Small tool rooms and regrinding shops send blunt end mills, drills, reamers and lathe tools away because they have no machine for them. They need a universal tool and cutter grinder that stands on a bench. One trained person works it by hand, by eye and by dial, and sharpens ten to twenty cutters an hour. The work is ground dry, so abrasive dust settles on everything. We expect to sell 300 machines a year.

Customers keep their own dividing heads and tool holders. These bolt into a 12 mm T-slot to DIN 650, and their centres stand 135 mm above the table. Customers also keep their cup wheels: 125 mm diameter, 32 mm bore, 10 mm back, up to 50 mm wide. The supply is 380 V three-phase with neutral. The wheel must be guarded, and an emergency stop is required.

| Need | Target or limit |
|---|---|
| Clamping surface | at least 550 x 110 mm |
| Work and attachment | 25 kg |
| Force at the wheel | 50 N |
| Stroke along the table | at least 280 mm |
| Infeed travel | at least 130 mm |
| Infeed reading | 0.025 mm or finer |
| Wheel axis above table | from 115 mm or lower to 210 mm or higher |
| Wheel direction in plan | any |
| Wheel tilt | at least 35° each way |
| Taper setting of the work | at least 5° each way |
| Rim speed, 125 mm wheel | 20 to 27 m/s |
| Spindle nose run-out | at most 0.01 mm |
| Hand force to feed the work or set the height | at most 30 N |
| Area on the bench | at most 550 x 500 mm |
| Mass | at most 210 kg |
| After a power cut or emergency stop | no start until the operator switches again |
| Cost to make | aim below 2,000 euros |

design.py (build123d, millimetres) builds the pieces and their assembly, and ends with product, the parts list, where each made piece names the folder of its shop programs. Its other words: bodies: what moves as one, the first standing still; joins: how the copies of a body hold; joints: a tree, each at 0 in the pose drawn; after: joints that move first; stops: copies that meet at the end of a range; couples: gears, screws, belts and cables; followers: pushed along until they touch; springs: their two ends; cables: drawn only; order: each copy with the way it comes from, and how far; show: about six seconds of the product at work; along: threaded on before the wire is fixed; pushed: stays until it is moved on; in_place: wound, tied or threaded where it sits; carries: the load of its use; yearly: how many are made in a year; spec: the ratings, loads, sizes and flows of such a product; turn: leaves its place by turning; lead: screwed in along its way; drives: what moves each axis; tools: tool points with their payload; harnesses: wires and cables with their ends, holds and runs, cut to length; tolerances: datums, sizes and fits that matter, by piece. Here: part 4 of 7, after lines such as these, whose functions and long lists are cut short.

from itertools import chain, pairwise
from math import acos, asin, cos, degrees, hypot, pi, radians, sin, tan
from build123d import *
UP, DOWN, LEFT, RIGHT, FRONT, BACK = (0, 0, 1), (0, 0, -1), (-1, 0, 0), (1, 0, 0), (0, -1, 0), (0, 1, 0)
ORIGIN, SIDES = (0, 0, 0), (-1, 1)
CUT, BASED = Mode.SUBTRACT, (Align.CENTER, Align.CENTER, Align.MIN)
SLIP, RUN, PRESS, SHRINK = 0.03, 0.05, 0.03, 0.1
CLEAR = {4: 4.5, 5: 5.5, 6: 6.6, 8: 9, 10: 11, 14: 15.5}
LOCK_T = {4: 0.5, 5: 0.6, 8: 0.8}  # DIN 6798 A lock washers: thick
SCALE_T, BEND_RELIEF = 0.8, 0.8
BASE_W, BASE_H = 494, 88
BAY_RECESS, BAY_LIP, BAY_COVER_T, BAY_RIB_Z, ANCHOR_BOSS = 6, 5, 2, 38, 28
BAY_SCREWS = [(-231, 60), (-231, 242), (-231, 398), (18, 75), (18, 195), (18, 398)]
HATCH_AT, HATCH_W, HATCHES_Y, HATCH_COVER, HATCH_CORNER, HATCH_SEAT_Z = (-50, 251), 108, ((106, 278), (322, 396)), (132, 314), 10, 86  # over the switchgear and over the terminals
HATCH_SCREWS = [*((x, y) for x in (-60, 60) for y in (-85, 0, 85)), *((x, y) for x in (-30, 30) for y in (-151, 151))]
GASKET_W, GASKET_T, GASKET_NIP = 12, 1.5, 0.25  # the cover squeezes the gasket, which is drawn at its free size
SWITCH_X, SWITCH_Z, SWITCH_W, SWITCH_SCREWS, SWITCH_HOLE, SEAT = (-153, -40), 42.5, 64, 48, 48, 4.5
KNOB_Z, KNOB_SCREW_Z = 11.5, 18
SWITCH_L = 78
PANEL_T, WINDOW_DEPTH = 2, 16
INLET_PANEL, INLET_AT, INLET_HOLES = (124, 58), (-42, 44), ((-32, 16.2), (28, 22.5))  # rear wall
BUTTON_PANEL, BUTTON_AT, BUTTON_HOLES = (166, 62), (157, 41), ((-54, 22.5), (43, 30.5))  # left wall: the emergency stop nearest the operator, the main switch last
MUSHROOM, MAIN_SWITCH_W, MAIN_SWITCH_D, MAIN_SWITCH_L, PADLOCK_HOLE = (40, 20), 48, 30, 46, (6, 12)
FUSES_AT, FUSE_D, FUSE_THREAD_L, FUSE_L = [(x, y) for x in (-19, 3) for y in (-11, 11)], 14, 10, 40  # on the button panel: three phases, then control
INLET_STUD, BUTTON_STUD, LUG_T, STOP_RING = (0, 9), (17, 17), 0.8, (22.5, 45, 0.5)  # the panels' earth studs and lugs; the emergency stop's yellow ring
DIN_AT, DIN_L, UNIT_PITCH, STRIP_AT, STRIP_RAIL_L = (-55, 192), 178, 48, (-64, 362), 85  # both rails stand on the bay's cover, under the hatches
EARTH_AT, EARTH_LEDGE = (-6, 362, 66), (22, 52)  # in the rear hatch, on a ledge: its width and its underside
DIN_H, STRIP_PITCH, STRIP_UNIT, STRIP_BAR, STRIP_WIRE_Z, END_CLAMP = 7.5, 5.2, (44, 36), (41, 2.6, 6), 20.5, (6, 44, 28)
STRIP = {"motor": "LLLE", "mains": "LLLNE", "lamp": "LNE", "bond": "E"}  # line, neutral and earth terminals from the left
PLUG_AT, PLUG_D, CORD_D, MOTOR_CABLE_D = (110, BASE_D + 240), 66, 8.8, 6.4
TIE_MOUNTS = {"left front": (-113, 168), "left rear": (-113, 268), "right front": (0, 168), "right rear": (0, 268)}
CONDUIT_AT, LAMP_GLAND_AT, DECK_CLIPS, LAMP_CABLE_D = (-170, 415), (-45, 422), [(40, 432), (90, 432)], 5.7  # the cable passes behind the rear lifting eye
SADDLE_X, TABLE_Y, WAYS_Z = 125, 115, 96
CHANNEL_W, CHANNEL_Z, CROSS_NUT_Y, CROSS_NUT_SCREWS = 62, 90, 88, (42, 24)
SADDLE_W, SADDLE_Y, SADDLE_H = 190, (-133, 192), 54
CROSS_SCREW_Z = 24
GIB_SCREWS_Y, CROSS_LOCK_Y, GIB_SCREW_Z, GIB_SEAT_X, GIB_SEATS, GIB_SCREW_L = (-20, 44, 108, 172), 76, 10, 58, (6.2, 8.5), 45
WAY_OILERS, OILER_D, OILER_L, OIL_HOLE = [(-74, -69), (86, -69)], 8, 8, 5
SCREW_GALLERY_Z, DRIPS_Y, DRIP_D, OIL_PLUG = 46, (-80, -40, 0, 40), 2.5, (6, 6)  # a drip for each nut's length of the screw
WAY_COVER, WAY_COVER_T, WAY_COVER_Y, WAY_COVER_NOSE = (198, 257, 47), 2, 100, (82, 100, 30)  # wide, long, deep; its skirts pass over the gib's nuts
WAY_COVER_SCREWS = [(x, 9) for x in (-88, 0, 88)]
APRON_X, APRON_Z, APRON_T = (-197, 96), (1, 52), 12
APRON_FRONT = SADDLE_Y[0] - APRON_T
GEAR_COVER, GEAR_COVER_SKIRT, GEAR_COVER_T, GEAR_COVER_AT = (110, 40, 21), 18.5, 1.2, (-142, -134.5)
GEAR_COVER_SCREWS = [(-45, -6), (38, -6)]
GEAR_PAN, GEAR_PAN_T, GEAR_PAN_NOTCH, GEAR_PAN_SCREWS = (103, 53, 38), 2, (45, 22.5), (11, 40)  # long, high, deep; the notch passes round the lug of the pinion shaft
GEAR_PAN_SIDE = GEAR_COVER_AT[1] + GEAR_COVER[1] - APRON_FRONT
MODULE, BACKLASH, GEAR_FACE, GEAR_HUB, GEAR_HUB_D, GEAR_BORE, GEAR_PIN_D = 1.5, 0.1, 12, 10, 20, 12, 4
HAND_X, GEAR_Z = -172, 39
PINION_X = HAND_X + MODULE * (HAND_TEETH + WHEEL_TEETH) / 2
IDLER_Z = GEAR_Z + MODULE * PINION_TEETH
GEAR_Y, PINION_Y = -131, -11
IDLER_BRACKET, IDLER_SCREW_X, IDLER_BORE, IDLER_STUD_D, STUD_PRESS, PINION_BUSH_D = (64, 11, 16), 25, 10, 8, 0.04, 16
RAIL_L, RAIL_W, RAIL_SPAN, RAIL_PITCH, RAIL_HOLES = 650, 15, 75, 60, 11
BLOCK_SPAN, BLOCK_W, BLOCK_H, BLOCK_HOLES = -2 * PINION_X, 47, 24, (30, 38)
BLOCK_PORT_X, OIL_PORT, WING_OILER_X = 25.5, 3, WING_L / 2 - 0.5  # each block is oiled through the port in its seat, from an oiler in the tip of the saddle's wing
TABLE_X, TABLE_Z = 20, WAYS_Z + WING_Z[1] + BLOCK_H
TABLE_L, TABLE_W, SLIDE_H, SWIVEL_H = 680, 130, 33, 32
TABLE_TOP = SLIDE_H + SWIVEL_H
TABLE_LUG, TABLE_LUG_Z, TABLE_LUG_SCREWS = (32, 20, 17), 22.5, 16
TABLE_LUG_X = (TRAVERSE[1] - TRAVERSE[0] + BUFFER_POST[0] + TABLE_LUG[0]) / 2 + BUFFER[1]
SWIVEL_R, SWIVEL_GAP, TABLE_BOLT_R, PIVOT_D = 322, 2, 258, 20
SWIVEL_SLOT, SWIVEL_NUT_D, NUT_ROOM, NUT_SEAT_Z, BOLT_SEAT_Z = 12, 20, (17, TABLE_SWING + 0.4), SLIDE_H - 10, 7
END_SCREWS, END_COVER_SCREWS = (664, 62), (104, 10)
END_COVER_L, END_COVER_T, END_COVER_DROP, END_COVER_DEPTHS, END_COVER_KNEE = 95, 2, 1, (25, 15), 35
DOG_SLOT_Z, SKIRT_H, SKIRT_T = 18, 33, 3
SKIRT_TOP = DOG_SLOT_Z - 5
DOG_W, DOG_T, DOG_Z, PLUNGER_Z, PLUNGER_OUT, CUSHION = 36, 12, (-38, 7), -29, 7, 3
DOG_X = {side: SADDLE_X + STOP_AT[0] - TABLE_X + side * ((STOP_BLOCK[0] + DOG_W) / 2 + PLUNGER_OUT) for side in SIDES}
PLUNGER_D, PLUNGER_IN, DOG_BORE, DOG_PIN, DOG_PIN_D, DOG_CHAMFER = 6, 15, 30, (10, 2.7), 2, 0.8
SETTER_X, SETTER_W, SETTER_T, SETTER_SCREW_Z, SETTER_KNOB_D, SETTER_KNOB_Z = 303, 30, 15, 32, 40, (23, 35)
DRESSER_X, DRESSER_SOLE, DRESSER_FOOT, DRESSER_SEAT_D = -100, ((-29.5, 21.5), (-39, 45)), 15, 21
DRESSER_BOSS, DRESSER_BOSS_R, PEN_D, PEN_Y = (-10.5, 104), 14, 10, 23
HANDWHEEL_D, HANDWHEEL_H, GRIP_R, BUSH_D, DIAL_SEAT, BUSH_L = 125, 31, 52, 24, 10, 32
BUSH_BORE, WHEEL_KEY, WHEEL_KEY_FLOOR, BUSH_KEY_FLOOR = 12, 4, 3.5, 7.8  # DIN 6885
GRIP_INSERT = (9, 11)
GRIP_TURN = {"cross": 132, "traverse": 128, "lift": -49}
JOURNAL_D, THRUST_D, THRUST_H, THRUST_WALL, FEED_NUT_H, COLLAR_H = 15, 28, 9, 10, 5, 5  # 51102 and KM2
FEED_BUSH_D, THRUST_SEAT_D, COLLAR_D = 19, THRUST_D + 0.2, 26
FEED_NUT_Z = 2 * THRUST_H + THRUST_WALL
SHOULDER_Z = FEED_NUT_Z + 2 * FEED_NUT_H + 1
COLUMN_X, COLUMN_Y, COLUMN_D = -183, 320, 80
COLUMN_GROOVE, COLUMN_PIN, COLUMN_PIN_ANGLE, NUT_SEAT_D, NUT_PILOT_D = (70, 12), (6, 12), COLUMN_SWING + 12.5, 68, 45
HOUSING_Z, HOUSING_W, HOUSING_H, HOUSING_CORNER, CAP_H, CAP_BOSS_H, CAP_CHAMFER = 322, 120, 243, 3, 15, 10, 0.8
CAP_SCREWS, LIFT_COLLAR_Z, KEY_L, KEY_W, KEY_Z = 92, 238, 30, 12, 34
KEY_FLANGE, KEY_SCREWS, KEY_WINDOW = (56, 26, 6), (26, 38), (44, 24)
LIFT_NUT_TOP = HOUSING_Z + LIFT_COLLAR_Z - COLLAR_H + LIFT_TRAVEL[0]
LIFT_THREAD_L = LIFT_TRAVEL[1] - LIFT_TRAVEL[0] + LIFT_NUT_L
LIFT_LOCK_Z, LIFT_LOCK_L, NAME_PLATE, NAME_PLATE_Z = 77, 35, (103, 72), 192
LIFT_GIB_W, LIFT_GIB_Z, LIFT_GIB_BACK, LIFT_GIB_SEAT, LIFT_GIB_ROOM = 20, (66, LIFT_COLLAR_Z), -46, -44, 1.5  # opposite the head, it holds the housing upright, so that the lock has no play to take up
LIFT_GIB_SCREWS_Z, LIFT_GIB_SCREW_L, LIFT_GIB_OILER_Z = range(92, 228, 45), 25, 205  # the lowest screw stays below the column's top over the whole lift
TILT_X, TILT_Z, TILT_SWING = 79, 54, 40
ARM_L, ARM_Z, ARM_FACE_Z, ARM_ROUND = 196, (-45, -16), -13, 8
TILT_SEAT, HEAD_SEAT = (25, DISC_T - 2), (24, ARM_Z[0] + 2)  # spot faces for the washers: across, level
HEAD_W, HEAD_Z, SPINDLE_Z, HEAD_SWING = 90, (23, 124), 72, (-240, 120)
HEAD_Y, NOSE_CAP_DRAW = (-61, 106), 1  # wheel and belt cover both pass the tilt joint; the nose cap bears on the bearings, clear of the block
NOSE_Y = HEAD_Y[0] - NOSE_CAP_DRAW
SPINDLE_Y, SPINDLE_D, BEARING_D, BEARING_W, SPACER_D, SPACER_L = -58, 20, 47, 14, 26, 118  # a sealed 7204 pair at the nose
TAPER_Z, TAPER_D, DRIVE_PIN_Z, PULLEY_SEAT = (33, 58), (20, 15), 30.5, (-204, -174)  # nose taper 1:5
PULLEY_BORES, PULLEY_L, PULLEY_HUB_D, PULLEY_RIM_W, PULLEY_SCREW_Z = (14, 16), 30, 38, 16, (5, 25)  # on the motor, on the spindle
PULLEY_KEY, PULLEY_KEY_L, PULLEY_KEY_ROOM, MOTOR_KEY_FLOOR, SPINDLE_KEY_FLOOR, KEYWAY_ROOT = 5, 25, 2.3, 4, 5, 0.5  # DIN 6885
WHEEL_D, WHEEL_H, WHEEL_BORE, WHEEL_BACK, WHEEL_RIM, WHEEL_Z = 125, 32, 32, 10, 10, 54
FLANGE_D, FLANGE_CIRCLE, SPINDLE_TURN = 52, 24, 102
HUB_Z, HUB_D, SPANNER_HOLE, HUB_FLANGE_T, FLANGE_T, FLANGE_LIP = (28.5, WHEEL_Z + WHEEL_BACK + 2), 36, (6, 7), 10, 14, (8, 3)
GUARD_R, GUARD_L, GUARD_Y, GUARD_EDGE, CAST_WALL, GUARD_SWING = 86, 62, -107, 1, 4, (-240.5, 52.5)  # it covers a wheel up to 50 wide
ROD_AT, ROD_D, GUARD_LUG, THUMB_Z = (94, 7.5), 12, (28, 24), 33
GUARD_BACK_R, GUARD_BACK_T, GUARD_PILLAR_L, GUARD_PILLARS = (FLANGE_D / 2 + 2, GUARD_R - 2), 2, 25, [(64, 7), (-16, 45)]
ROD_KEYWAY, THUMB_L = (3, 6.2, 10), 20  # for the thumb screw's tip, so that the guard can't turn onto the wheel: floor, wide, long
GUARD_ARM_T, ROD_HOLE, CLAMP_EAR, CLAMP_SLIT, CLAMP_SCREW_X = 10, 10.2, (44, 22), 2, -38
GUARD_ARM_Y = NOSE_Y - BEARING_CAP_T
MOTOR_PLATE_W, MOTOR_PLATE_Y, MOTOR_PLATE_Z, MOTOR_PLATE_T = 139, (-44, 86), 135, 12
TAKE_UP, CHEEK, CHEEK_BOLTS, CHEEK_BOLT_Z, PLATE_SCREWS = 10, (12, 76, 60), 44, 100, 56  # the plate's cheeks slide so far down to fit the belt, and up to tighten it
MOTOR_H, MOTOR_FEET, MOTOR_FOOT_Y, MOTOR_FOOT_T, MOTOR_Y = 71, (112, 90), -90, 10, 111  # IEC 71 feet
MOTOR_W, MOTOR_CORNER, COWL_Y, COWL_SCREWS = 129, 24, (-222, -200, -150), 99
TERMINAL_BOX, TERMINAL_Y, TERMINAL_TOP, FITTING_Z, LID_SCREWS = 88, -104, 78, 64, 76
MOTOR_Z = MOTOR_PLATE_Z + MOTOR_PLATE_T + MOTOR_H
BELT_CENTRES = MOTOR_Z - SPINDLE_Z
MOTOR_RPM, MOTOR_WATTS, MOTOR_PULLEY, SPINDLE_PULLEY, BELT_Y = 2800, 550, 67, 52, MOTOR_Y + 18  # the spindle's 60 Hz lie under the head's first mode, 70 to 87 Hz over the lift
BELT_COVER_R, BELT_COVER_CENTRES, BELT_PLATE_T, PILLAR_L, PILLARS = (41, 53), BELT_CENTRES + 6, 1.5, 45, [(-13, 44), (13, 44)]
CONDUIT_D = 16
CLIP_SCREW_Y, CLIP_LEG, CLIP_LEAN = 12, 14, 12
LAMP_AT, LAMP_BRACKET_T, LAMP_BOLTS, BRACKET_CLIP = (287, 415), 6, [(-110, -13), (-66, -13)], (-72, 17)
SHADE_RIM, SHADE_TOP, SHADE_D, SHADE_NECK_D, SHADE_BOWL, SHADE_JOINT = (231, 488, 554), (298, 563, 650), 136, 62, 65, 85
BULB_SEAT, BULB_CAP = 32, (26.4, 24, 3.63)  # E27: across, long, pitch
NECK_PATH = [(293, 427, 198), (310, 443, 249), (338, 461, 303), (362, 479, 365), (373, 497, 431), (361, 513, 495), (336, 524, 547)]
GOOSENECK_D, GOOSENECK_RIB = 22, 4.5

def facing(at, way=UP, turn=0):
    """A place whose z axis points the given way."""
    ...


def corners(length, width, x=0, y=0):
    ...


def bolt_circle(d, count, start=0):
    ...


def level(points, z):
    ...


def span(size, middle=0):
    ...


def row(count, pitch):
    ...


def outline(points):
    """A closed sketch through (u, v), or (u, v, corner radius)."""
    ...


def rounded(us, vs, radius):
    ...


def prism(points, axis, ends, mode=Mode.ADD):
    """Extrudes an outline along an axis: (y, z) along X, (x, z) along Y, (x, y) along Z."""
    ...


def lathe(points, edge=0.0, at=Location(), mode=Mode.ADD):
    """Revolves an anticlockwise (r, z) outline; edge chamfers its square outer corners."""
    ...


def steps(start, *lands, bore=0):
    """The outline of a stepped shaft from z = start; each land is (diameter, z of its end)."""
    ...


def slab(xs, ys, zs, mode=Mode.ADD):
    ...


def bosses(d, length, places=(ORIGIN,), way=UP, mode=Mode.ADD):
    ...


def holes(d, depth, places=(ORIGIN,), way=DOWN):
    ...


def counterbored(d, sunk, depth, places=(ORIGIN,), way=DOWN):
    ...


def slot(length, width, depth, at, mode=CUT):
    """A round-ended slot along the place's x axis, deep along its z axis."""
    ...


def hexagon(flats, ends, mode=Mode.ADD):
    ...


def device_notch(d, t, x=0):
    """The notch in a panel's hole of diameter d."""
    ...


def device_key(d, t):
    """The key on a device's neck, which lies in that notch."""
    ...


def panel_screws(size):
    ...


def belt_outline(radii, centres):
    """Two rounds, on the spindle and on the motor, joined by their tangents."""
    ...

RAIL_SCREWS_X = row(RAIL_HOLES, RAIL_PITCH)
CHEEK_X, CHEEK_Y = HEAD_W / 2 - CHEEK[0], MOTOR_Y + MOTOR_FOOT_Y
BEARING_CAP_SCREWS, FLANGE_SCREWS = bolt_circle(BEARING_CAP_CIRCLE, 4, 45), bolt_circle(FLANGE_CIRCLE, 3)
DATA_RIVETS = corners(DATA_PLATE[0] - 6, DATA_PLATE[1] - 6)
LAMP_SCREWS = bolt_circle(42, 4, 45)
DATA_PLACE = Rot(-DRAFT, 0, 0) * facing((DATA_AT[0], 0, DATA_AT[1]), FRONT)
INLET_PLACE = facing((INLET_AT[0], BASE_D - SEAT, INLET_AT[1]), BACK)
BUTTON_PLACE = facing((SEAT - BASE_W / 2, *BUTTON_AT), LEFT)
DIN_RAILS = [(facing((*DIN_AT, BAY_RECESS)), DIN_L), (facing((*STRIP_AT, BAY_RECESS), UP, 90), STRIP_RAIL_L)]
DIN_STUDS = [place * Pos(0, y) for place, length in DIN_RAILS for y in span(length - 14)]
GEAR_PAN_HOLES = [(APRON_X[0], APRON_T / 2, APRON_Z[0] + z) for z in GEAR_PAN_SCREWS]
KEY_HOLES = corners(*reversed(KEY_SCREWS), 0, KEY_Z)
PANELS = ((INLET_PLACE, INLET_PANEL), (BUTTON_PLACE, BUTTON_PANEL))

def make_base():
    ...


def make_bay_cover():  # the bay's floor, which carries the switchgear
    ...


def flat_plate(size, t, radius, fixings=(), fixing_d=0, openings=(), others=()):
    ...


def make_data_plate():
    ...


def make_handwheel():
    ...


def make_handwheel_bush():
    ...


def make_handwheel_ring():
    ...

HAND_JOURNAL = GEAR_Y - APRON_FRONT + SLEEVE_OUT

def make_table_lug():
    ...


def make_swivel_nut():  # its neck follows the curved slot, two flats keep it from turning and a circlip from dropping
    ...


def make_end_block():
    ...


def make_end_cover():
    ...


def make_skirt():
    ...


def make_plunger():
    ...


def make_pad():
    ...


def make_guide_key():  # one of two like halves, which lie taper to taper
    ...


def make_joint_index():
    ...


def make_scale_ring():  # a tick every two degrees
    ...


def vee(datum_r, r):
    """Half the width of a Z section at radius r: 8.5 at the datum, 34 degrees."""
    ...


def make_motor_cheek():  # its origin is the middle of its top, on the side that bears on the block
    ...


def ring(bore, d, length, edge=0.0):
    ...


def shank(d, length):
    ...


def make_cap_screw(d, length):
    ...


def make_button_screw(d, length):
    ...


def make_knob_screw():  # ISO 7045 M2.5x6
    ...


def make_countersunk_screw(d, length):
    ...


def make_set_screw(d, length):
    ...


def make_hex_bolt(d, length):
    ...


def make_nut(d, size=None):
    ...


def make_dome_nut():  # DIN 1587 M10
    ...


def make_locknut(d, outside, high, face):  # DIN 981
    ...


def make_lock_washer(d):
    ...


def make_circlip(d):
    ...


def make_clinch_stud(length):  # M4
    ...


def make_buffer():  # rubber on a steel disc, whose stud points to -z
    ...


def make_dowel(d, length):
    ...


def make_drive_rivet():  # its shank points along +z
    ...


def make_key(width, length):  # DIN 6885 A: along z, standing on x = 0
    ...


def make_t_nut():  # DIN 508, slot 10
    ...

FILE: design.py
def make_pillar(length):
    with BuildPart() as pillar:
        hexagon(8, (0, length))
        bosses(5, 8, way=DOWN)
        holes(5, 10, [(0, 0, length)])
    return pillar.part


def make_oiler():
    with BuildPart() as oiler:
        lathe(steps(-OILER_L, (OILER_D, 0)), 0.3)
        holes(3.5, 1)
        with Locations((0, 0, -1.6)):
            Sphere(1.5)
    return oiler.part


def make_rail():  # size 15
    side = RAIL_W / 2
    half = [(side, 0), (side, 4), (5, 6.5), (5, 9), (side, 11), (side, 13.5), (6, 15)]
    places = [(x, 0, 15) for x in RAIL_SCREWS_X]
    with BuildPart() as rail:
        prism(half + [(-y, z) for y, z in reversed(half)], "X", span(RAIL_L))
        holes(4.5, 15, places)
        holes(7.5, 5.3, places)
    return rail.part


def make_rail_block():  # flange block 15, from the rail's foot
    half = [(7.8, 4), (5.3, 6.6), (5.3, 9.2), (7.53, 10.98), (7.53, 13.52), (5.8, 15.3)]
    with BuildPart() as block:
        slab(span(61), span(32), (4.3, BLOCK_H - 0.6))
        slab(span(40), span(BLOCK_W), (BLOCK_H - 9, BLOCK_H))
        prism(half + [(-y, z) for y, z in reversed(half)], "X", span(61), CUT)
        holes(5, 9, level(corners(*BLOCK_HOLES), BLOCK_H))
        bosses(7, 1, [(BLOCK_PORT_X, 0, BLOCK_H)], DOWN)  # the oil port's O-ring is drawn as one with the block
        holes(OIL_PORT, 9, [(BLOCK_PORT_X, 0, BLOCK_H)])
    return block.part


def make_clamp_lever(d, stud, steeper=0):
    """An adjustable lever: the stud points to -z, the handle along +x, and so many degrees steeper than usual."""
    foot_d, foot, hub_d, top = {8: (13, 10, 17, 29), 10: (18, 14, 22, 41)}[d]
    rows = {  # along the handle: reach, height, half width, half thickness
        8: [(3, 19, 4.5, 4.5), (20, 24, 3.6, 3.8), (44, 32.5, 3.9, 4.2), (57, 37.5, 6.2, 6.4), (62, 39, 5.6, 5.8), (65.5, 40, 2, 2)],
        10: [(4, 31, 8.5, 8.5), (20, 35.5, 7.5, 7.5), (50, 41.5, 6.5, 7), (64, 44, 6.5, 6.5), (72, 44, 7.5, 8), (84, 45.5, 6, 5.5), (88, 46, 2, 2)]}[d]
    with BuildPart() as lever:
        for x, z, wide, thick in rows:
            with BuildSketch(Plane.YZ.offset(x)):
                with Locations((0, z + x * tan(radians(steeper)))):
                    Ellipse(wide, thick)
        loft()
        lathe([*shank(d, stud), (d / 2, 0), (foot_d / 2, 0), (foot_d / 2, foot), (hub_d / 2, foot), (hub_d / 2, top - 12), (hub_d / 2 - 2, top, 1.5),
               (0.3 * hub_d, top), (0.3 * hub_d, top + d / 2, 1.5), (0, top + d / 2)])
        hexagon(4, (top + 2, top + d / 2), CUT)
        if d == 10:  # spanner flats on the foot
            with PolarLocations(foot_d / 2, 6, 30):
                Box(2, foot_d / 2, foot - 2, align=BASED, mode=CUT)
    return lever.part


def make_thumb_screw():  # its tip is the origin
    with BuildPart() as screw:
        lathe(steps(0, (6, THUMB_L + 12)), 0.5)
    return screw.part


def make_thumb_knob():
    with BuildPart() as knob:
        lathe([(3, 0), (6.5, 0), (7.5, 4), (7.5, 21, 3), (0, 21), (0, 12), (3, 12)], at=Pos(0, 0, THUMB_L))
        holes(2, 14, level(bolt_circle(16, 12), THUMB_L + 4), UP)
    return knob.part


def make_grip():
    with BuildPart() as grip:
        lathe([(4.05, 1.2), (9, 1.2), (11, 63, 3), (6.2, 63), (6.2, 58), (4.05, 58)])
    return grip.part


def make_grip_spindle():
    with BuildPart() as spindle:
        lathe([*shank(6, 9), (3, 0), (7, 0), (7, 1), (4, 1), (4, 58.2), (6, 58.2), (6, 65, 2), (0, 65)])
        hexagon(4, (62, 65), CUT)
    return spindle.part


def make_belt():  # Z section
    r = SPINDLE_PULLEY / 2
    path = belt_outline((r, MOTOR_PULLEY / 2), BELT_CENTRES).wire()
    section = [(-at, side * vee(r, at)) for at, side in ((r + 2.4, -1), (r + 2.4, 1), (r - 3.6, 1), (r - 3.6, -1))]
    with BuildPart() as belt:
        sweep(Plane.YZ * outline(section), path)
    return belt.part


def make_cup_wheel():  # taper cup 125 x 32 x 32
    r, top = WHEEL_D / 2, WHEEL_H - 4
    with BuildPart() as wheel:
        lathe([(WHEEL_BORE / 2, 0), (38, 0), (r, top - 3), (r, top), (r - WHEEL_RIM, top), (33, WHEEL_BACK), (WHEEL_BORE / 2, WHEEL_BACK)])
    return wheel.part


def make_wheel_rim():
    return ring(WHEEL_D - 2 * WHEEL_RIM, WHEEL_D, 4)


def make_diamond_pen():
    with BuildPart() as pen:
        lathe([(0, 0), (5, 0), (5, 73), (0.5, 78), (0, 78)], 0.6)
    return pen.part


def make_pen_cap():
    with BuildPart() as cap:
        lathe([(5, 0), (6, 0), (6, 17, 4), (0, 17), (0, 15.5), (5, 15.5, 3)])
    return cap.part


# Motor: its origin is the shaft's shoulder

def octagon(width, corner):
    a, b = width / 2, width / 2 - corner
    return [(x, z, 3) for x, z in ((a, -b), (a, b), (b, a), (-b, a), (-a, b), (-a, -b), (-b, -a), (b, -a))]


def make_motor():
    rear, front = -24, COWL_Y[2]
    along = facing(ORIGIN, BACK)
    with BuildPart() as motor:
        prism(octagon(MOTOR_W - 8, MOTOR_CORNER), "Y", (front, rear))
        for x, z in corners(COWL_SCREWS - 6, COWL_SCREWS - 6):  # lugs for the cowl
            prism(rounded(span(14, x), span(14, z), 4), "Y", (front, front + 16))
        for at in range(-32, 33, 8):  # cooling fins
            slab(span(MOTOR_W), (front, rear), span(5, at), CUT)
            slab(span(5, at), (front, rear), span(MOTOR_W), CUT)
        lathe([(0, front), (55, front), (55, rear), (57, rear), (57, -14), (48, -7), (20, -7), (20, -1), (0, -1)], at=along)
        for side in SIDES:
            foot = [(38, -MOTOR_H), (69, -MOTOR_H), (68, MOTOR_FOOT_T - MOTOR_H), (48, MOTOR_FOOT_T - MOTOR_H), (48, -50), (38, -50)]
            prism([(side * x, z) for x, z in foot], "Y", span(120, MOTOR_FOOT_Y))
        holes(7, MOTOR_FOOT_T, level(corners(*MOTOR_FEET, 0, MOTOR_FOOT_Y), -MOTOR_H), UP)
        holes(15, 34, level(corners(*MOTOR_FEET, 0, MOTOR_FOOT_Y), MOTOR_FOOT_T - MOTOR_H), UP)
        prism(rounded(span(TERMINAL_BOX), span(TERMINAL_BOX, TERMINAL_Y), 6), "Z", (45, TERMINAL_TOP))
        prism([(x, y + TERMINAL_Y, r) for x, y, r in octagon(TERMINAL_BOX - 8, 11)], "Z", (56, TERMINAL_TOP), CUT)
        slab((-2, 8), (TERMINAL_Y + 22, TERMINAL_Y + 32), (56, 70))  # earth post
        bosses(20, 2, [(TERMINAL_BOX / 2, TERMINAL_Y, FITTING_Z + 2)], RIGHT)  # the spare cable entry
        prism(rounded(span(70, MOTOR_FOOT_Y), (-36, 8), 2), "X", (54, MOTOR_W / 2 - 2.5))  # pad with the rating plate
        holes(16, 5, [(-TERMINAL_BOX / 2, TERMINAL_Y, FITTING_Z)], RIGHT)
        holes(26, 20, [(-TERMINAL_BOX / 2, TERMINAL_Y, FITTING_Z)], LEFT)
        holes(4, 10, level(corners(LID_SCREWS, LID_SCREWS, 0, TERMINAL_Y), TERMINAL_TOP))
        holes(4, 12, [(x, front, z) for x, z in corners(COWL_SCREWS, COWL_SCREWS)], BACK)
        holes(17 + RUN, -front, way=FRONT)
    return motor.part


def make_terminal_board():
    with BuildPart() as board:
        slab((14, 34), span(40, TERMINAL_Y), (56, 72))
        holes(6, 3, [(x, TERMINAL_Y + y, 72) for x in (19, 29) for y in (-10, 0, 10)])
    return board.part


def make_motor_shaft():  # along z, with its fan
    face = COWL_Y[0]
    with BuildPart() as shaft:
        lathe(steps(face + 6, (24, face + 40), (100, face + 42), (17, 0), (PULLEY_BORES[0], PULLEY_L)), 0.5)
        with Locations((0, 0, face + 14)):
            with PolarLocations(29, 9):
                Box(38, 2, 26, align=BASED)
        slot(PULLEY_KEY_L, PULLEY_KEY, 4, Plane((MOTOR_KEY_FLOOR, 0, PULLEY_L / 2), x_dir=UP, z_dir=RIGHT).location)
    return shaft.part


def make_fan_cowl():
    face, shoulder, rim = COWL_Y
    pitch, rows = 9.5, (4, 6, 8, 10, 10, 10, 10, 8, 6, 4)
    grille = [(x, z) for z, count in zip(row(len(rows), pitch), rows) for x in row(count, pitch)]
    screws = [(x, rim, z) for x, z in corners(COWL_SCREWS, COWL_SCREWS)]
    along = facing(ORIGIN, BACK)
    with BuildPart() as cowl:
        prism(octagon(MOTOR_W, MOTOR_CORNER), "Y", (shoulder, rim))
        lathe([(0, face), (55, face, 4), (62, face + 12, 6), (63, shoulder), (0, shoulder)], at=along)
        prism(octagon(MOTOR_W - 3, MOTOR_CORNER), "Y", (shoulder + 1.5, rim), CUT)
        lathe([(0, face + 1.5), (54, face + 1.5), (60, face + 12), (61.5, shoulder + 2), (0, shoulder + 2)], at=along, mode=CUT)
        bosses(8, rim - shoulder, screws, FRONT)
        holes(CLEAR[4], rim - shoulder, screws, FRONT)
        with Locations(*[(x, face, z) for x, z in grille if hypot(x, z) > pitch]):
            Box(6.4, 6, 6.4, mode=CUT)
        holes(6, 2, [(0, face, 0)], BACK)
    return cowl.part


def make_terminal_lid():
    with BuildPart() as lid:
        prism(rounded(span(TERMINAL_BOX + 3), span(TERMINAL_BOX + 3), 6), "Z", (0, 9))
        extrude(Pos(0, 0, 9) * outline(rounded(span(TERMINAL_BOX - 4), span(TERMINAL_BOX - 4), 12)), 12, taper=32)
        prism(octagon(TERMINAL_BOX - 14, 10), "Z", (0, 10), CUT)
        prism(rounded(span(54), span(54), 3), "Z", (20.4, 21), CUT)  # sunk panel
        holes(CLEAR[4], 9, level(corners(LID_SCREWS, LID_SCREWS), 0), UP)
        holes(8.5, 15, level(corners(LID_SCREWS, LID_SCREWS), 6), UP)
    return lid.part


# Electrical units

def make_mains_plug():  # IEC 60309, 16 A, five pins; the cord enters at z = 0
    with BuildPart() as plug:
        lathe([(0, 0), (13, 0, 3), (15, 22), (22, 26, 4), (27, 78), (PLUG_D / 2, 80, 1), (PLUG_D / 2, 92, 1), (28, 92), (28, 129), (25.5, 129), (25.5, 92), (0, 92)])
        earth, *others = level(bolt_circle(26.5, 5, 90), 92)
        bosses(7, 36, [earth])
        bosses(5, 36, others)
    return plug.part


def make_cam_switch():
    with BuildPart() as switch:
        prism(rounded(span(SWITCH_W), span(SWITCH_W), 3), "Z", (0, 11.2))
        prism(rounded(span(SWITCH_W - 1.9), span(SWITCH_W - 1.9), 2.5), "Z", (10, 12), CUT)
        prism(rounded(span(36), span(30), 5), "Z", (-SWITCH_L, -14))
        for deck in range(-SWITCH_L, -14, 16):  # three decks for the motor, and one that is closed at STOP
            prism(rounded(span(38), span(32), 6), "Z", (deck, deck + 15))
            for side in SIDES:
                holes(6, 3, [(x, side * 16, deck + 7.5) for x in span(16)], (0, -side, 0))
        bosses(46, 14, way=DOWN)
        counterbored(4, 5, 10, level(corners(SWITCH_SCREWS, SWITCH_SCREWS), 10))
        holes(8 + RUN, 20, [(0, 0, 10)])
    return switch.part


def make_switch_plate():
    return flat_plate((SWITCH_W - 2, SWITCH_W - 2), 1.5, 2.5, openings=[(0, 10)])


def make_switch_knob():
    with BuildPart() as knob:
        lathe([(0, -21.5), (4, -21.5), (4, 0.3), (17.5, 0.3), (17, 7, 2), (0, 7)])
        with BuildSketch(Plane.XY.offset(0.3)):
            with Locations((0, -4.5)):
                Ellipse(7, 22.5)
        extrude(amount=20)
        fillet(knob.edges().group_by(Axis.Z)[-1], 2)
        holes(5.4, 3, [(0, 0, KNOB_SCREW_Z)], UP)
        holes(2.5, 8, [(0, 0, KNOB_SCREW_Z)])
    return knob.part


def make_main_switch():  # a padlock goes through its shroud and its handle when it is off
    with BuildPart() as switch:
        prism(rounded(span(MAIN_SWITCH_W), span(MAIN_SWITCH_W), 4), "Z", (0, 4))
        lathe(steps(-MAIN_SWITCH_L, (MAIN_SWITCH_D - 2, -14), (MAIN_SWITCH_D, 0)))
        device_key(BUTTON_HOLES[1][1], PANEL_T)
        lathe(steps(4, (42, 17), bore=37))
        holes(PADLOCK_HOLE[0], MAIN_SWITCH_W, [(0, MAIN_SWITCH_W / 2, PADLOCK_HOLE[1])], FRONT)
        holes(8 + RUN, 20, [(0, 0, 4)])
    return switch.part


def make_main_switch_handle():
    with BuildPart() as handle:
        lathe(steps(-16, (8, 4.3), (36, 8)))
        prism(rounded(span(34), span(9), 3), "Z", (8, 26))
        holes(PADLOCK_HOLE[0], MAIN_SWITCH_W, [(0, MAIN_SWITCH_W / 2, PADLOCK_HOLE[1])], FRONT)
    return handle.part


def make_din_rail(length):  # 35 x 7.5, along y
    half = [(13.5, 0), (13.5, DIN_H - 1), (17.5, DIN_H - 1), (17.5, DIN_H), (12.5, DIN_H), (12.5, 1)]
    with BuildPart() as rail:
        prism(half + [(-x, z) for x, z in reversed(half)], "Y", span(length))
        holes(CLEAR[4], 1, [(0, y, 0) for y in span(length - 14)], UP)
    return rail.part

def clip_on(width, length, height, shoulder):  # a case that clips on the 35 rail
    half = [(17.5, 0), (17.5, -4), (length / 2, -4), (length / 2, height - shoulder, 1), (length / 2 - 12, height - shoulder), (length / 2 - 12, height, 1)]
    with BuildPart() as case:
        prism(half + [(-x, *rest) for x, *rest in reversed(half)], "Y", span(width))
    return case.part


def rail_unit(width, length, height, poles, pitch):  # with a well for each terminal's screw
    with BuildPart() as case:
        add(clip_on(width, length, height, 12))
        holes(6, 4, [(x, y, height - 12) for x in span(length - 12) for y in row(poles, pitch)])
    return case.part


def make_fuse_holder():  # its cap has a slot for a screwdriver
    with BuildPart() as holder:
        lathe(steps(-FUSE_L, (12.5, -FUSE_THREAD_L), (FUSE_D, 0), (18, 3), (13, 8)), 0.4)
        slab(span(13), span(1.2), (6.5, 8), CUT)
    return holder.part


def make_contactor(width, length, height, poles, pitch):
    with BuildPart() as contactor:
        add(rail_unit(width, length, height, poles, pitch))
        slab(span(14), span(24), (height - 3, height), CUT)
        slab((-6, 1), span(22), (height - 3, height - 0.5))  # the armature's flag
    return contactor.part


def make_overload_relay(width, length, height, poles, pitch):  # with its current dial and its reset and test buttons
    with BuildPart() as relay:
        add(rail_unit(width, length, height, poles, pitch))
        bosses(14, 2, [(0, -10, height)])
        slab(span(10), span(1.2, -10), (height + 1, height + 2), CUT)
        bosses(7, 3, [(x, 12, height) for x in span(18)])
    return relay.part


def terminal_metal(length, screw_top, earthed, mode=Mode.ADD):
    """A current bar with its two clamp screws, and the foot that bonds an earth terminal to the rail."""
    _, width, height = STRIP_BAR
    slab(span(length), span(width), span(height, STRIP_WIRE_Z), mode)
    with Locations(*[(x, 0, STRIP_WIRE_Z) for x in span(13)]):
        Cylinder(width / 2 - 0.1, screw_top - STRIP_WIRE_Z, align=BASED, mode=mode)
    if earthed:
        slab(span(33), span(width), (0, STRIP_WIRE_Z), mode)


def make_terminal(earthed=False):
    length, height = STRIP_UNIT
    with BuildPart() as terminal:
        add(clip_on(STRIP_PITCH, length, height, 8))
        terminal_metal(length, height, earthed, CUT)
    return terminal.part


def make_terminal_bar(earthed=False):
    with BuildPart() as bar:
        terminal_metal(STRIP_BAR[0], STRIP_UNIT[1] - 6, earthed)
    return bar.part


def make_end_clamp():
    with BuildPart() as end_clamp:
        add(clip_on(*END_CLAMP, 8))
        holes(4.4, 8, [(0, 0, END_CLAMP[2])])
    return end_clamp.part


def make_tie_mount():
    with BuildPart() as mount:
        slab(span(12.5), span(12.5), (0, 1))
        slab(span(5), span(8), (1, 4))
        slab(span(5), span(4), (1, 2.5), CUT)
    return mount.part


def make_panel_unit(head_d, head_h, grip=PANEL_T):  # a 22 device
    with BuildPart() as unit:
        lathe([(0, -36), (10, -36), (10, -14), (11, -14), (11, 0), (14.5, 0), (14.5, 6), (9, 6), (9, head_h / 2 + 2), (head_d / 2, head_h / 2 + 2), (head_d / 2, head_h, 2), (0, head_h)])
        device_key(BUTTON_HOLES[0][1], grip)
    return unit.part


def make_yellow_ring():
    with BuildPart() as legend:
        add(ring(*STOP_RING))
        device_notch(STOP_RING[0], STOP_RING[2])
    return legend.part


def make_gland(d, flats, nut_d, length, bore):
    with BuildPart() as gland:
        hexagon(flats, (0, 3.5))
        lathe([(0, -8), (d / 2, -8), (d / 2, 5.5), (nut_d / 2, 5.5), (nut_d / 2, length - 6), (d / 2, length), (0, length)])
        holes(bore, length + 8, [(0, 0, length)])
    return gland.part


def make_conduit_fitting():
    with BuildPart() as fitting:
        hexagon(21, (0, 5))
        lathe(steps(-8, (16, 0), (20.5, 22)), 0.5)
        bosses(2.5, 13, level(bolt_circle(20, 8), 7))  # grip ribs
        holes(CONDUIT_D, 14, [(0, 0, 22)])
        holes(MOTOR_CABLE_D, 30, [(0, 0, 22)])  # its cable grip
        holes(10, 8)
    return fitting.part


def make_p_clip(d):
    r = d / 2
    with BuildPart() as clip:
        bosses(d + 2, 10, [(0, 0, -5)])
        slab((r - 1, r + 1), (0, CLIP_LEG + 6), span(10))
        holes(d, 10, [(0, 0, 5)])
        holes(CLEAR[4], 2, [(r - 1, CLIP_LEG, 0)], RIGHT)
    return clip.part


# Lamp

LAMP_FOOT = Vector(*LAMP_AT, BASE_H + LAMP_BRACKET_T)
LAMP_FOOT_H = 40
SHADE_AXIS = Vector(SHADE_TOP) - Vector(SHADE_RIM)
SHADE_H = round(SHADE_AXIS.length)
SHADE = Plane(SHADE_RIM, x_dir=Vector(BACK).cross(SHADE_AXIS), z_dir=SHADE_AXIS)


def make_lamp_foot():
    with BuildPart() as foot:
        lathe([(0, 0), (26, 0), (26, 4), (15, 4), (14, LAMP_FOOT_H), (0, LAMP_FOOT_H)])
        holes(CLEAR[4], 4, level(LAMP_SCREWS, 4))
    return foot.part


def make_gooseneck():  # its origin is the top of the foot
    start = LAMP_FOOT + (0, 0, LAMP_FOOT_H)
    joint = SHADE.from_local_coords((SHADE_NECK_D / 2 + 1, 0, SHADE_JOINT)) - start
    lean = (SHADE.z_dir * 0.35 - SHADE.x_dir).normalized()
    ferrule = joint - lean * 16
    path = Edge.make_spline([Vector(), *(Vector(point) - start for point in NECK_PATH), ferrule], [Vector(UP), lean])
    count = 2 * round(path.length / GOOSENECK_RIB)
    rows = [(path @ (k / count), path % (k / count), GOOSENECK_D / 2 - 0.8 * (1 - k % 2)) for k in range(count)]
    rows += [(at, way, GOOSENECK_D / 2 + 1) for at, way in ((ferrule, lean), (joint, -SHADE.x_dir))]
    with BuildPart() as neck:
        loft([Face(Wire.make_circle(r, Plane(at, x_dir=Vector(BACK).cross(way), z_dir=way))) for at, way, r in rows], ruled=True, clean=False)
    return neck.part


def make_lamp_shade():
    r, neck = SHADE_D / 2, SHADE_NECK_D / 2

    def bell(wall):
        return [(0, 0), (r - wall, 0), (r - 10 - wall, SHADE_BOWL - 28 - wall / 2, 80 - wall), (neck - wall, SHADE_BOWL - wall / 2, 5 + wall), (neck - wall, SHADE_H - wall, neck - 4 - wall), (0, SHADE_H - wall)]

    with BuildPart() as shade:
        lathe(bell(0))
        Torus(r - 0.5, 1.5)
        bosses(GOOSENECK_D + 2, neck + 1, [(0, 0, SHADE_JOINT)], RIGHT)
        lathe(bell(1), mode=CUT)
        holes(12, 3, [(0, 0, SHADE_H)])
    return shade.part


def make_lamp_holder():  # its switch's neck passes through the shade's top, which is the origin
    r, mouth = BULB_CAP[0] / 2, -BULB_SEAT - BULB_CAP[1]
    with BuildPart() as holder:
        lathe([(0, -BULB_SEAT), (r, -BULB_SEAT), (r, mouth), (19, mouth), (19, -10), (8, -1.2), (6, -1.2), (6, 0), (8, 0), (8, 2), (6, 2), (6, 11), (0, 11)])
        hexagon(14, (2, 5))  # the switch's nut
        lathe([(0, 11), (2, 11), (3.6, 23, 2.5), (0, 23)])
    return holder.part


def make_bulb():  # E27, its cap's end at the origin
    with BuildPart() as bulb:
        lathe([(0, -118), (27, -118, 14), (32, -68, 10), (BULB_CAP[0] / 2, -34), (BULB_CAP[0] / 2, 0), (0, 0)])
    return bulb.part


# Where the modules stand

SADDLE = Pos(SADDLE_X, TABLE_Y, WAYS_Z)
CROSS_NUT = Pos(SADDLE_X, CROSS_NUT_Y, CHANNEL_Z)
TABLE = Pos(TABLE_X, TABLE_Y, TABLE_Z)
TABLE_ENDS = [TABLE * Rot(0, 0, turn) * Pos(TABLE_L / 2, 0, SLIDE_H) for turn in (180, 0)]
SKIRTS = [TABLE * Rot(0, 0, turn) * facing((0, -TABLE_W / 2, SKIRT_TOP), FRONT) for turn in (0, 180)]
DOGS = [TABLE * Pos(DOG_X[side], -TABLE_W / 2, DOG_SLOT_Z) for side in SIDES]
PLUNGERS = [dog * facing((-side * DOG_W / 2, -DOG_T / 2, PLUNGER_Z), (-side, 0, 0)) for dog, side in zip(DOGS, SIDES)]
SETTER = TABLE * Pos(SETTER_X, -TABLE_W / 2, DOG_SLOT_Z)
TABLE_LUGS = [TABLE * Pos(side * TABLE_LUG_X, TABLE_W / 2, TABLE_LUG_Z) for side in SIDES]
TABLE_CLAMPS = [TABLE * Pos(side * TABLE_BOLT_R, 0, SLIDE_H + BOLT_SEAT_Z) for side in SIDES]
END_COVER_SEATS = [place * facing((END_COVER_T, y, SWIVEL_H - END_COVER_DROP - END_COVER_SCREWS[1]), RIGHT) for place in TABLE_ENDS for y in span(END_COVER_SCREWS[0])]
DRESSER = TABLE * Pos(DRESSER_X, 0, TABLE_TOP)
PEN = DRESSER * Pos(DRESSER_BOSS[0], PEN_Y, DRESSER_BOSS[1])
COVER = SADDLE * Pos(*GEAR_COVER_AT, APRON_Z[1] + GEAR_COVER[2])
PAN = SADDLE * facing((APRON_X[0] - GEAR_PAN_T, APRON_FRONT + GEAR_PAN_SIDE, APRON_Z[0]), FRONT)
SLEEVE = SADDLE * facing((HAND_X, APRON_FRONT, GEAR_Z), FRONT)
WAY_COVER_PLACE = SADDLE * Pos(0, WAY_COVER_Y, SADDLE_H + WAY_COVER_T)
COLUMN = Pos(COLUMN_X, COLUMN_Y, 0)
LIFT = COLUMN * Pos(0, 0, HOUSING_Z)
LIFT_NUT = COLUMN * Pos(0, 0, LIFT_NUT_TOP)
CAP = LIFT * Pos(0, 0, HOUSING_H)
KEY_SEATS = [LIFT * facing((x, HOUSING_W / 2 + KEY_FLANGE[2], z), BACK) for x, z in KEY_HOLES]
ARM = LIFT * Pos(TILT_X, 0, TILT_Z)
HEAD = ARM * Pos(ARM_L, 0, ARM_FACE_Z)
SPINDLE = HEAD * facing((0, SPINDLE_Y, SPINDLE_Z), FRONT, SPINDLE_TURN)
NOSE = HEAD * facing((0, NOSE_Y, SPINDLE_Z), FRONT)
TAIL = HEAD * facing((0, HEAD_Y[1], SPINDLE_Z), BACK, 180)
GUARD_ARM = HEAD * facing((0, GUARD_ARM_Y, SPINDLE_Z), FRONT)
GUARD_CLAMP = GUARD_ARM * facing((CLAMP_SCREW_X, -CLAMP_EAR[1] / 2, GUARD_ARM_T / 2), FRONT)
GUARD = HEAD * facing((0, GUARD_Y, SPINDLE_Z), FRONT)
GUARD_BACK = GUARD_ARM * Pos(0, 0, GUARD_ARM_T + GUARD_PILLAR_L)
THUMB = GUARD * facing((ROD_AT[0] + ROD_KEYWAY[0], ROD_AT[1], THUMB_Z), RIGHT)
CHEEKS = [HEAD * Pos(0, CHEEK_Y, MOTOR_PLATE_Z) * Rot(0, 0, turn) * Pos(CHEEK_X, 0) for turn in (180, 0)]
CHEEK_SEATS = [place * facing((CHEEK[0], y, CHEEK_BOLT_Z - MOTOR_PLATE_Z), RIGHT) for place in CHEEKS for y in span(CHEEK_BOLTS)]
MOTOR = HEAD * Pos(0, MOTOR_Y, MOTOR_Z)
ROTOR = MOTOR * facing(ORIGIN, BACK)
PULLEYS = [ROTOR, SPINDLE * facing((0, 0, PULLEY_SEAT[1]), DOWN)]
PULLEY_KEYS = [place * Pos(floor, 0, PULLEY_L / 2) for place, floor in zip(PULLEYS, (MOTOR_KEY_FLOOR, SPINDLE_KEY_FLOOR))]
PULLEY_SCREW_TIPS = [*(key * facing((PULLEY_KEY, 0, z - PULLEY_L / 2), RIGHT) for key, z in zip(PULLEY_KEYS, PULLEY_SCREW_Z)),
                     *(place * facing((0, (bore - SLIP) / 2, z), BACK) for place, bore, z in zip(PULLEYS, PULLEY_BORES, PULLEY_SCREW_Z))]
CLIP = HEAD * Pos(-(MOTOR_PLATE_W + CONDUIT_D) / 2 - 1, CLIP_SCREW_Y, MOTOR_PLATE_Z + MOTOR_PLATE_T / 2) * Rot(CLIP_LEAN, 0, 0) * Pos(0, -CLIP_LEG)
CROSS_FEED = SADDLE * facing((0, APRON_FRONT + THRUST_WALL + THRUST_H, CROSS_SCREW_Z), FRONT)
LIFT_FEED = LIFT * Pos(0, 0, LIFT_COLLAR_Z)
FEEDS = [CROSS_FEED * Rot(0, 0, GRIP_TURN["cross"]), LIFT_FEED * Rot(0, 0, GRIP_TURN["lift"])]
THRUSTS = [feed * place for feed in FEEDS for place in (Pos(), facing((0, 0, FEED_NUT_Z), DOWN))]
HAND_SHAFT = SADDLE * facing((HAND_X, GEAR_Y, GEAR_Z), FRONT, GRIP_TURN["traverse"])
SHOULDERS = [*(feed * Pos(0, 0, SHOULDER_Z) for feed in FEEDS), HAND_SHAFT * Pos(0, 0, HAND_JOURNAL)]
GRIPS = [shoulder * Pos(GRIP_R, 0, DIAL_SEAT + HANDWHEEL_H) for shoulder in SHOULDERS]
GEARS = [SADDLE * facing((x, y, GEAR_Z), FRONT, 90) for x, y in ((HAND_X, GEAR_Y), (PINION_X, GEAR_Y), (PINION_X, PINION_Y))]
IDLER = SADDLE * facing((PINION_X, PINION_Y, IDLER_Z), FRONT, 90)
CROSS_LOCK = SADDLE * facing((GIB_SEAT_X + GIB_SCREW_L, CROSS_LOCK_Y, GIB_SCREW_Z), RIGHT, -90)
PAD_R = (COLUMN_D - SLIP) / 2
LIFT_LOCK = LIFT * facing((LIFT_GIB_BACK - LIFT_LOCK_L, 0, LIFT_LOCK_Z), LEFT, 90)
TILT_LOCK = ARM * facing((TILT_SEAT[1] + 2.5, 0, 0), RIGHT)
HEAD_LOCK = ARM * facing((ARM_L, 0, HEAD_SEAT[1] - 2), DOWN, -72)
RAIL_UNITS = {"Overload relay": (45, 58, 52, 4, 10), "Contactor": (45, 58, 52, 5, 8.5), "Workhead relay": (45, 58, 52, 4, 10)}  # wide, long, high, terminals a side, their pitch
RAIL_PLACES = {name: DIN_RAILS[0][0] * Pos(0, y, DIN_H) for name, y in zip(RAIL_UNITS, row(len(RAIL_UNITS), UNIT_PITCH))}
STRIP_POLES = [(group, kind) for group, kinds in STRIP.items() for kind in kinds]
STRIP_PLACES = [DIN_RAILS[1][0] * Pos(0, -x, DIN_H) for x in row(len(STRIP_POLES), STRIP_PITCH)]
TERMINALS = {kind: [place for place, pole in zip(STRIP_PLACES, STRIP_POLES) if pole[1] == kind] for kind in "LNE"}
END_CLAMPS = [*(DIN_RAILS[0][0] * Pos(0, y, DIN_H) for y in span((len(RAIL_UNITS) - 1) * UNIT_PITCH + RAIL_UNITS["Overload relay"][0] + END_CLAMP[0])),
              *(DIN_RAILS[1][0] * Pos(0, y, DIN_H) for y in span(len(STRIP_POLES) * STRIP_PITCH + END_CLAMP[0]))]
INLETS = [INLET_PLACE * Pos(x, 0, PANEL_T) for x, _ in INLET_HOLES]
MAINS_PLUG = facing((*PLUG_AT, PLUG_D / 2), LEFT)
BUTTONS = [BUTTON_PLACE * Pos(x, 0, PANEL_T + under) for (x, _), under in zip(BUTTON_HOLES, (STOP_RING[2], 0))]
FUSES = [BUTTON_PLACE * Pos(*at, PANEL_T) for at in FUSES_AT]
PANEL_STUDS = [place * facing((*at, 0), DOWN) for place, at in ((INLET_PLACE, INLET_STUD), (BUTTON_PLACE, BUTTON_STUD))]
LAMP_CLIP_FEET = [*map(Vector, level(DECK_CLIPS, BASE_H)), LAMP_FOOT + BRACKET_CLIP]
LAMP_CLIPS = [Plane(foot + (0, 0, LAMP_CABLE_D / 2 + 1), x_dir=DOWN, z_dir=LEFT).location for foot in LAMP_CLIP_FEET]
LAMP_CLIP_SEATS = [Pos(foot + (0, -CLIP_LEG, 2)) for foot in LAMP_CLIP_FEET]
FITTINGS = [Pos(*CONDUIT_AT, BASE_H), MOTOR * facing((-TERMINAL_BOX / 2, TERMINAL_Y, FITTING_Z), LEFT)]
HATCH = Pos(*HATCH_AT, HATCH_SEAT_Z + GASKET_T - GASKET_NIP)

# Faces that a short screw bears on through a lock washer
BAY_SEATS = [facing(at, DOWN) for at in level(BAY_SCREWS, BAY_RECESS - BAY_COVER_T)]
DIN_SEATS = [place * Pos(0, 0, 1) for place in DIN_STUDS]
HATCH_SEATS = [HATCH * Pos(*at, PANEL_T) for at in HATCH_SCREWS]
PANEL_SEATS = [place * Pos(*at, PANEL_T) for place, size in PANELS for at in panel_screws(size)]
WAY_COVER_SEATS = [WAY_COVER_PLACE * Pos(*at) for at in WAY_COVER_SCREWS]
GEAR_COVER_SEATS = [COVER * Pos(*at, GEAR_COVER_T - GEAR_COVER[2]) for at in GEAR_COVER_SCREWS]
GEAR_PAN_SEATS = [SADDLE * facing((x - GEAR_PAN_T, APRON_FRONT + y, z), LEFT) for x, y, z in GEAR_PAN_HOLES]
GUARD_BACK_SEATS = [GUARD_BACK * Pos(*at, GUARD_BACK_T) for at in GUARD_PILLARS]
BELT_COVER_SEATS = [TAIL * Pos(*at, BELT_PLATE_T + PILLAR_L + CAST_WALL) for at in PILLARS]
FLANGE_SEATS = [SPINDLE * Pos(*at, WHEEL_Z + WHEEL_BACK + FLANGE_T - 4.5) for at in FLANGE_SCREWS]
LAMP_BRACKET_SEATS = [Pos(LAMP_FOOT + at) for at in LAMP_BOLTS]
STOP_COLLAR_SEAT = LIFT_FEED * facing((0, 0, -2 * COLLAR_H - LIFT_THREAD_L), DOWN)
LID_SEATS = [MOTOR * Pos(*at, TERMINAL_TOP + 6) for at in corners(LID_SCREWS, LID_SCREWS, 0, TERMINAL_Y)]
CLIP_SEAT = CLIP * facing((CONDUIT_D / 2 - 1, CLIP_LEG, 0), LEFT)

if __name__ == "__main__":
    cap = {size: make_cap_screw(*size) for size in ((4, 10), (4, 12), (4, 16), (4, 20), (4, 60), (5, 16), (5, 20), (5, 25), (6, 10), (6, 16), (6, 20), (6, 25), (6, 35), (6, 50), (8, 16), (8, 20), (10, 16), (12, 40))}
    button = {size: make_button_screw(*size) for size in ((4, 8), (4, 10), (5, 10), (5, 12), (8, 20))}
    lock_washer, over_lock = {d: make_lock_washer(d) for d in LOCK_T}, {d: Pos(0, 0, t) for d, t in LOCK_T.items()}
    rivet, oiler, knob_screw, cable_clip, washer4 = make_drive_rivet(), make_oiler(), make_knob_screw(), make_p_clip(LAMP_CABLE_D), ring(4.3, 9, 0.8)
    terminal, earth_terminal, terminal_bar, earth_bar = make_terminal(), make_terminal(earthed=True), make_terminal_bar(), make_terminal_bar(earthed=True)
    end_clamp, earth_stud, rail_stud, nut4, over_lug = make_end_clamp(), make_clinch_stud(10), make_clinch_stud(8), make_nut(4), Pos(0, 0, LOCK_T[4] + LUG_T)
    cross_pin, dowel, dog_pin, column_pin = make_dowel(GEAR_PIN_D, GEAR_HUB_D), make_dowel(6, 24), make_dowel(DOG_PIN_D, 10), make_dowel(*COLUMN_PIN)
    washer10, washer6, hex_bolt, gib_screw, gib_nut, nut10 = ring(10.5, 20, 2), ring(6.4, 12, 1.6), make_hex_bolt(6, 20), make_set_screw(6, GIB_SCREW_L), make_nut(6), make_nut(10)
    cam_switch, switch_plate, switch_knob, device_nut, fitting = make_cam_switch(), make_switch_plate(), make_switch_knob(), make_nut(22, (26, 5)), make_conduit_fitting()
    thrust_race, thrust_washer, feed_bush, feed_nut, pinion_bush = ring(16, THRUST_D, THRUST_H - 3), ring(JOURNAL_D, THRUST_D - 0.2, 3), ring(JOURNAL_D, FEED_BUSH_D, THRUST_WALL), make_locknut(JOURNAL_D, 25, FEED_NUT_H, 21), ring(GEAR_BORE, PINION_BUSH_D, 16)
    handwheel, wheel_bush, wheel_ring, wheel_key, dome_nut = make_handwheel(), make_handwheel_bush(), make_handwheel_ring(), make_key(WHEEL_KEY, 20), make_dome_nut()
    grip, grip_spindle, grip_insert, set_screw, pulley_key = make_grip(), make_grip_spindle(), ring(6, *GRIP_INSERT), make_set_screw(5, 8), make_key(PULLEY_KEY, PULLEY_KEY_L)
    rail, rail_block, skirt, skirt_screw, end_block, end_cover = make_rail(), make_rail_block(), make_skirt(), make_countersunk_screw(4, 10), make_end_block(), make_end_cover()
    swivel_nut, t_nut, dog_lever, plunger, plunger_spring = make_swivel_nut(), make_t_nut(), make_clamp_lever(8, 25), make_plunger(), ring(4, 5.6, DOG_BORE - PLUNGER_IN)
    pad, joint_index, scale_ring, guide_key, pillar, nut_clip = make_pad(), make_joint_index(), make_scale_ring(), make_guide_key(), make_pillar(PILLAR_L), make_circlip(SWIVEL_SLOT)
    inner_ring, outer_ring = ring(SPINDLE_D, 30, BEARING_W, 1), ring(30.1, BEARING_D, BEARING_W, 1)
    tie_mount, fuse_holder, fuse_nut, ribbed_washer = make_tie_mount(), make_fuse_holder(), make_nut(FUSE_D, (17, 3)), ring(4.3, 7, LOCK_T[4])
    cheek, cheek_bolt, washer8, nut8, washer5 = make_motor_cheek(), make_hex_bolt(8, 25), ring(8.4, 16, 1.6), make_nut(8), ring(5.3, 10, 1)
    buffer, table_lug, oil_plug = make_buffer(), make_table_lug(), make_set_screw(*OIL_PLUG)
    lift_gib_screw, guard_pillar = make_set_screw(6, LIFT_GIB_SCREW_L), make_pillar(GUARD_PILLAR_L)

    assembly = Compound(children=[
        Pos() * make_base(),  # Base-1
        DATA_PLACE * make_data_plate(),  # Data plate-1
        *[DATA_PLACE * facing(at, DOWN) * rivet for at in level(DATA_RIVETS, SCALE_T)],  # Rivet
        Pos(0, 0, BAY_RECESS - BAY_COVER_T) * make_bay_cover(),  # Bay cover-1
        *[place * lock_washer[4] for place in BAY_SEATS],  # Bay cover lock washer
        *[place * over_lock[4] * button[4, 8] for place in BAY_SEATS],  # Bay cover screw
        DIN_RAILS[0][0] * make_din_rail(DIN_L),  # DIN rail-1
        DIN_RAILS[1][0] * make_din_rail(STRIP_RAIL_L),  # Short DIN rail-1
        *[place * Pos(0, 0, -BAY_COVER_T) * rail_stud for place in DIN_STUDS],  # DIN rail stud
        *[place * lock_washer[4] for place in DIN_SEATS],  # DIN rail lock washer
        *[place * over_lock[4] * nut4 for place in DIN_SEATS],  # DIN rail nut
        Pos(EARTH_AT) * lock_washer[4],  # Earth lock washer-1
        Pos(EARTH_AT) * over_lug * button[4, 8],  # Earth screw-1
        *[Pos(*at, BAY_RECESS) * tie_mount for at in TIE_MOUNTS.values()],  # Tie mount
        *[place * terminal for place in TERMINALS["L"]],  # Line terminal
        *[place * terminal for place in TERMINALS["N"]],  # Neutral terminal
        *[place * earth_terminal for place in TERMINALS["E"]],  # Earth terminal
        *[place * terminal_bar for place in TERMINALS["L"]],  # Line terminal bar
        *[place * terminal_bar for place in TERMINALS["N"]],  # Neutral terminal bar
        *[place * earth_bar for place in TERMINALS["E"]],  # Earth terminal bar
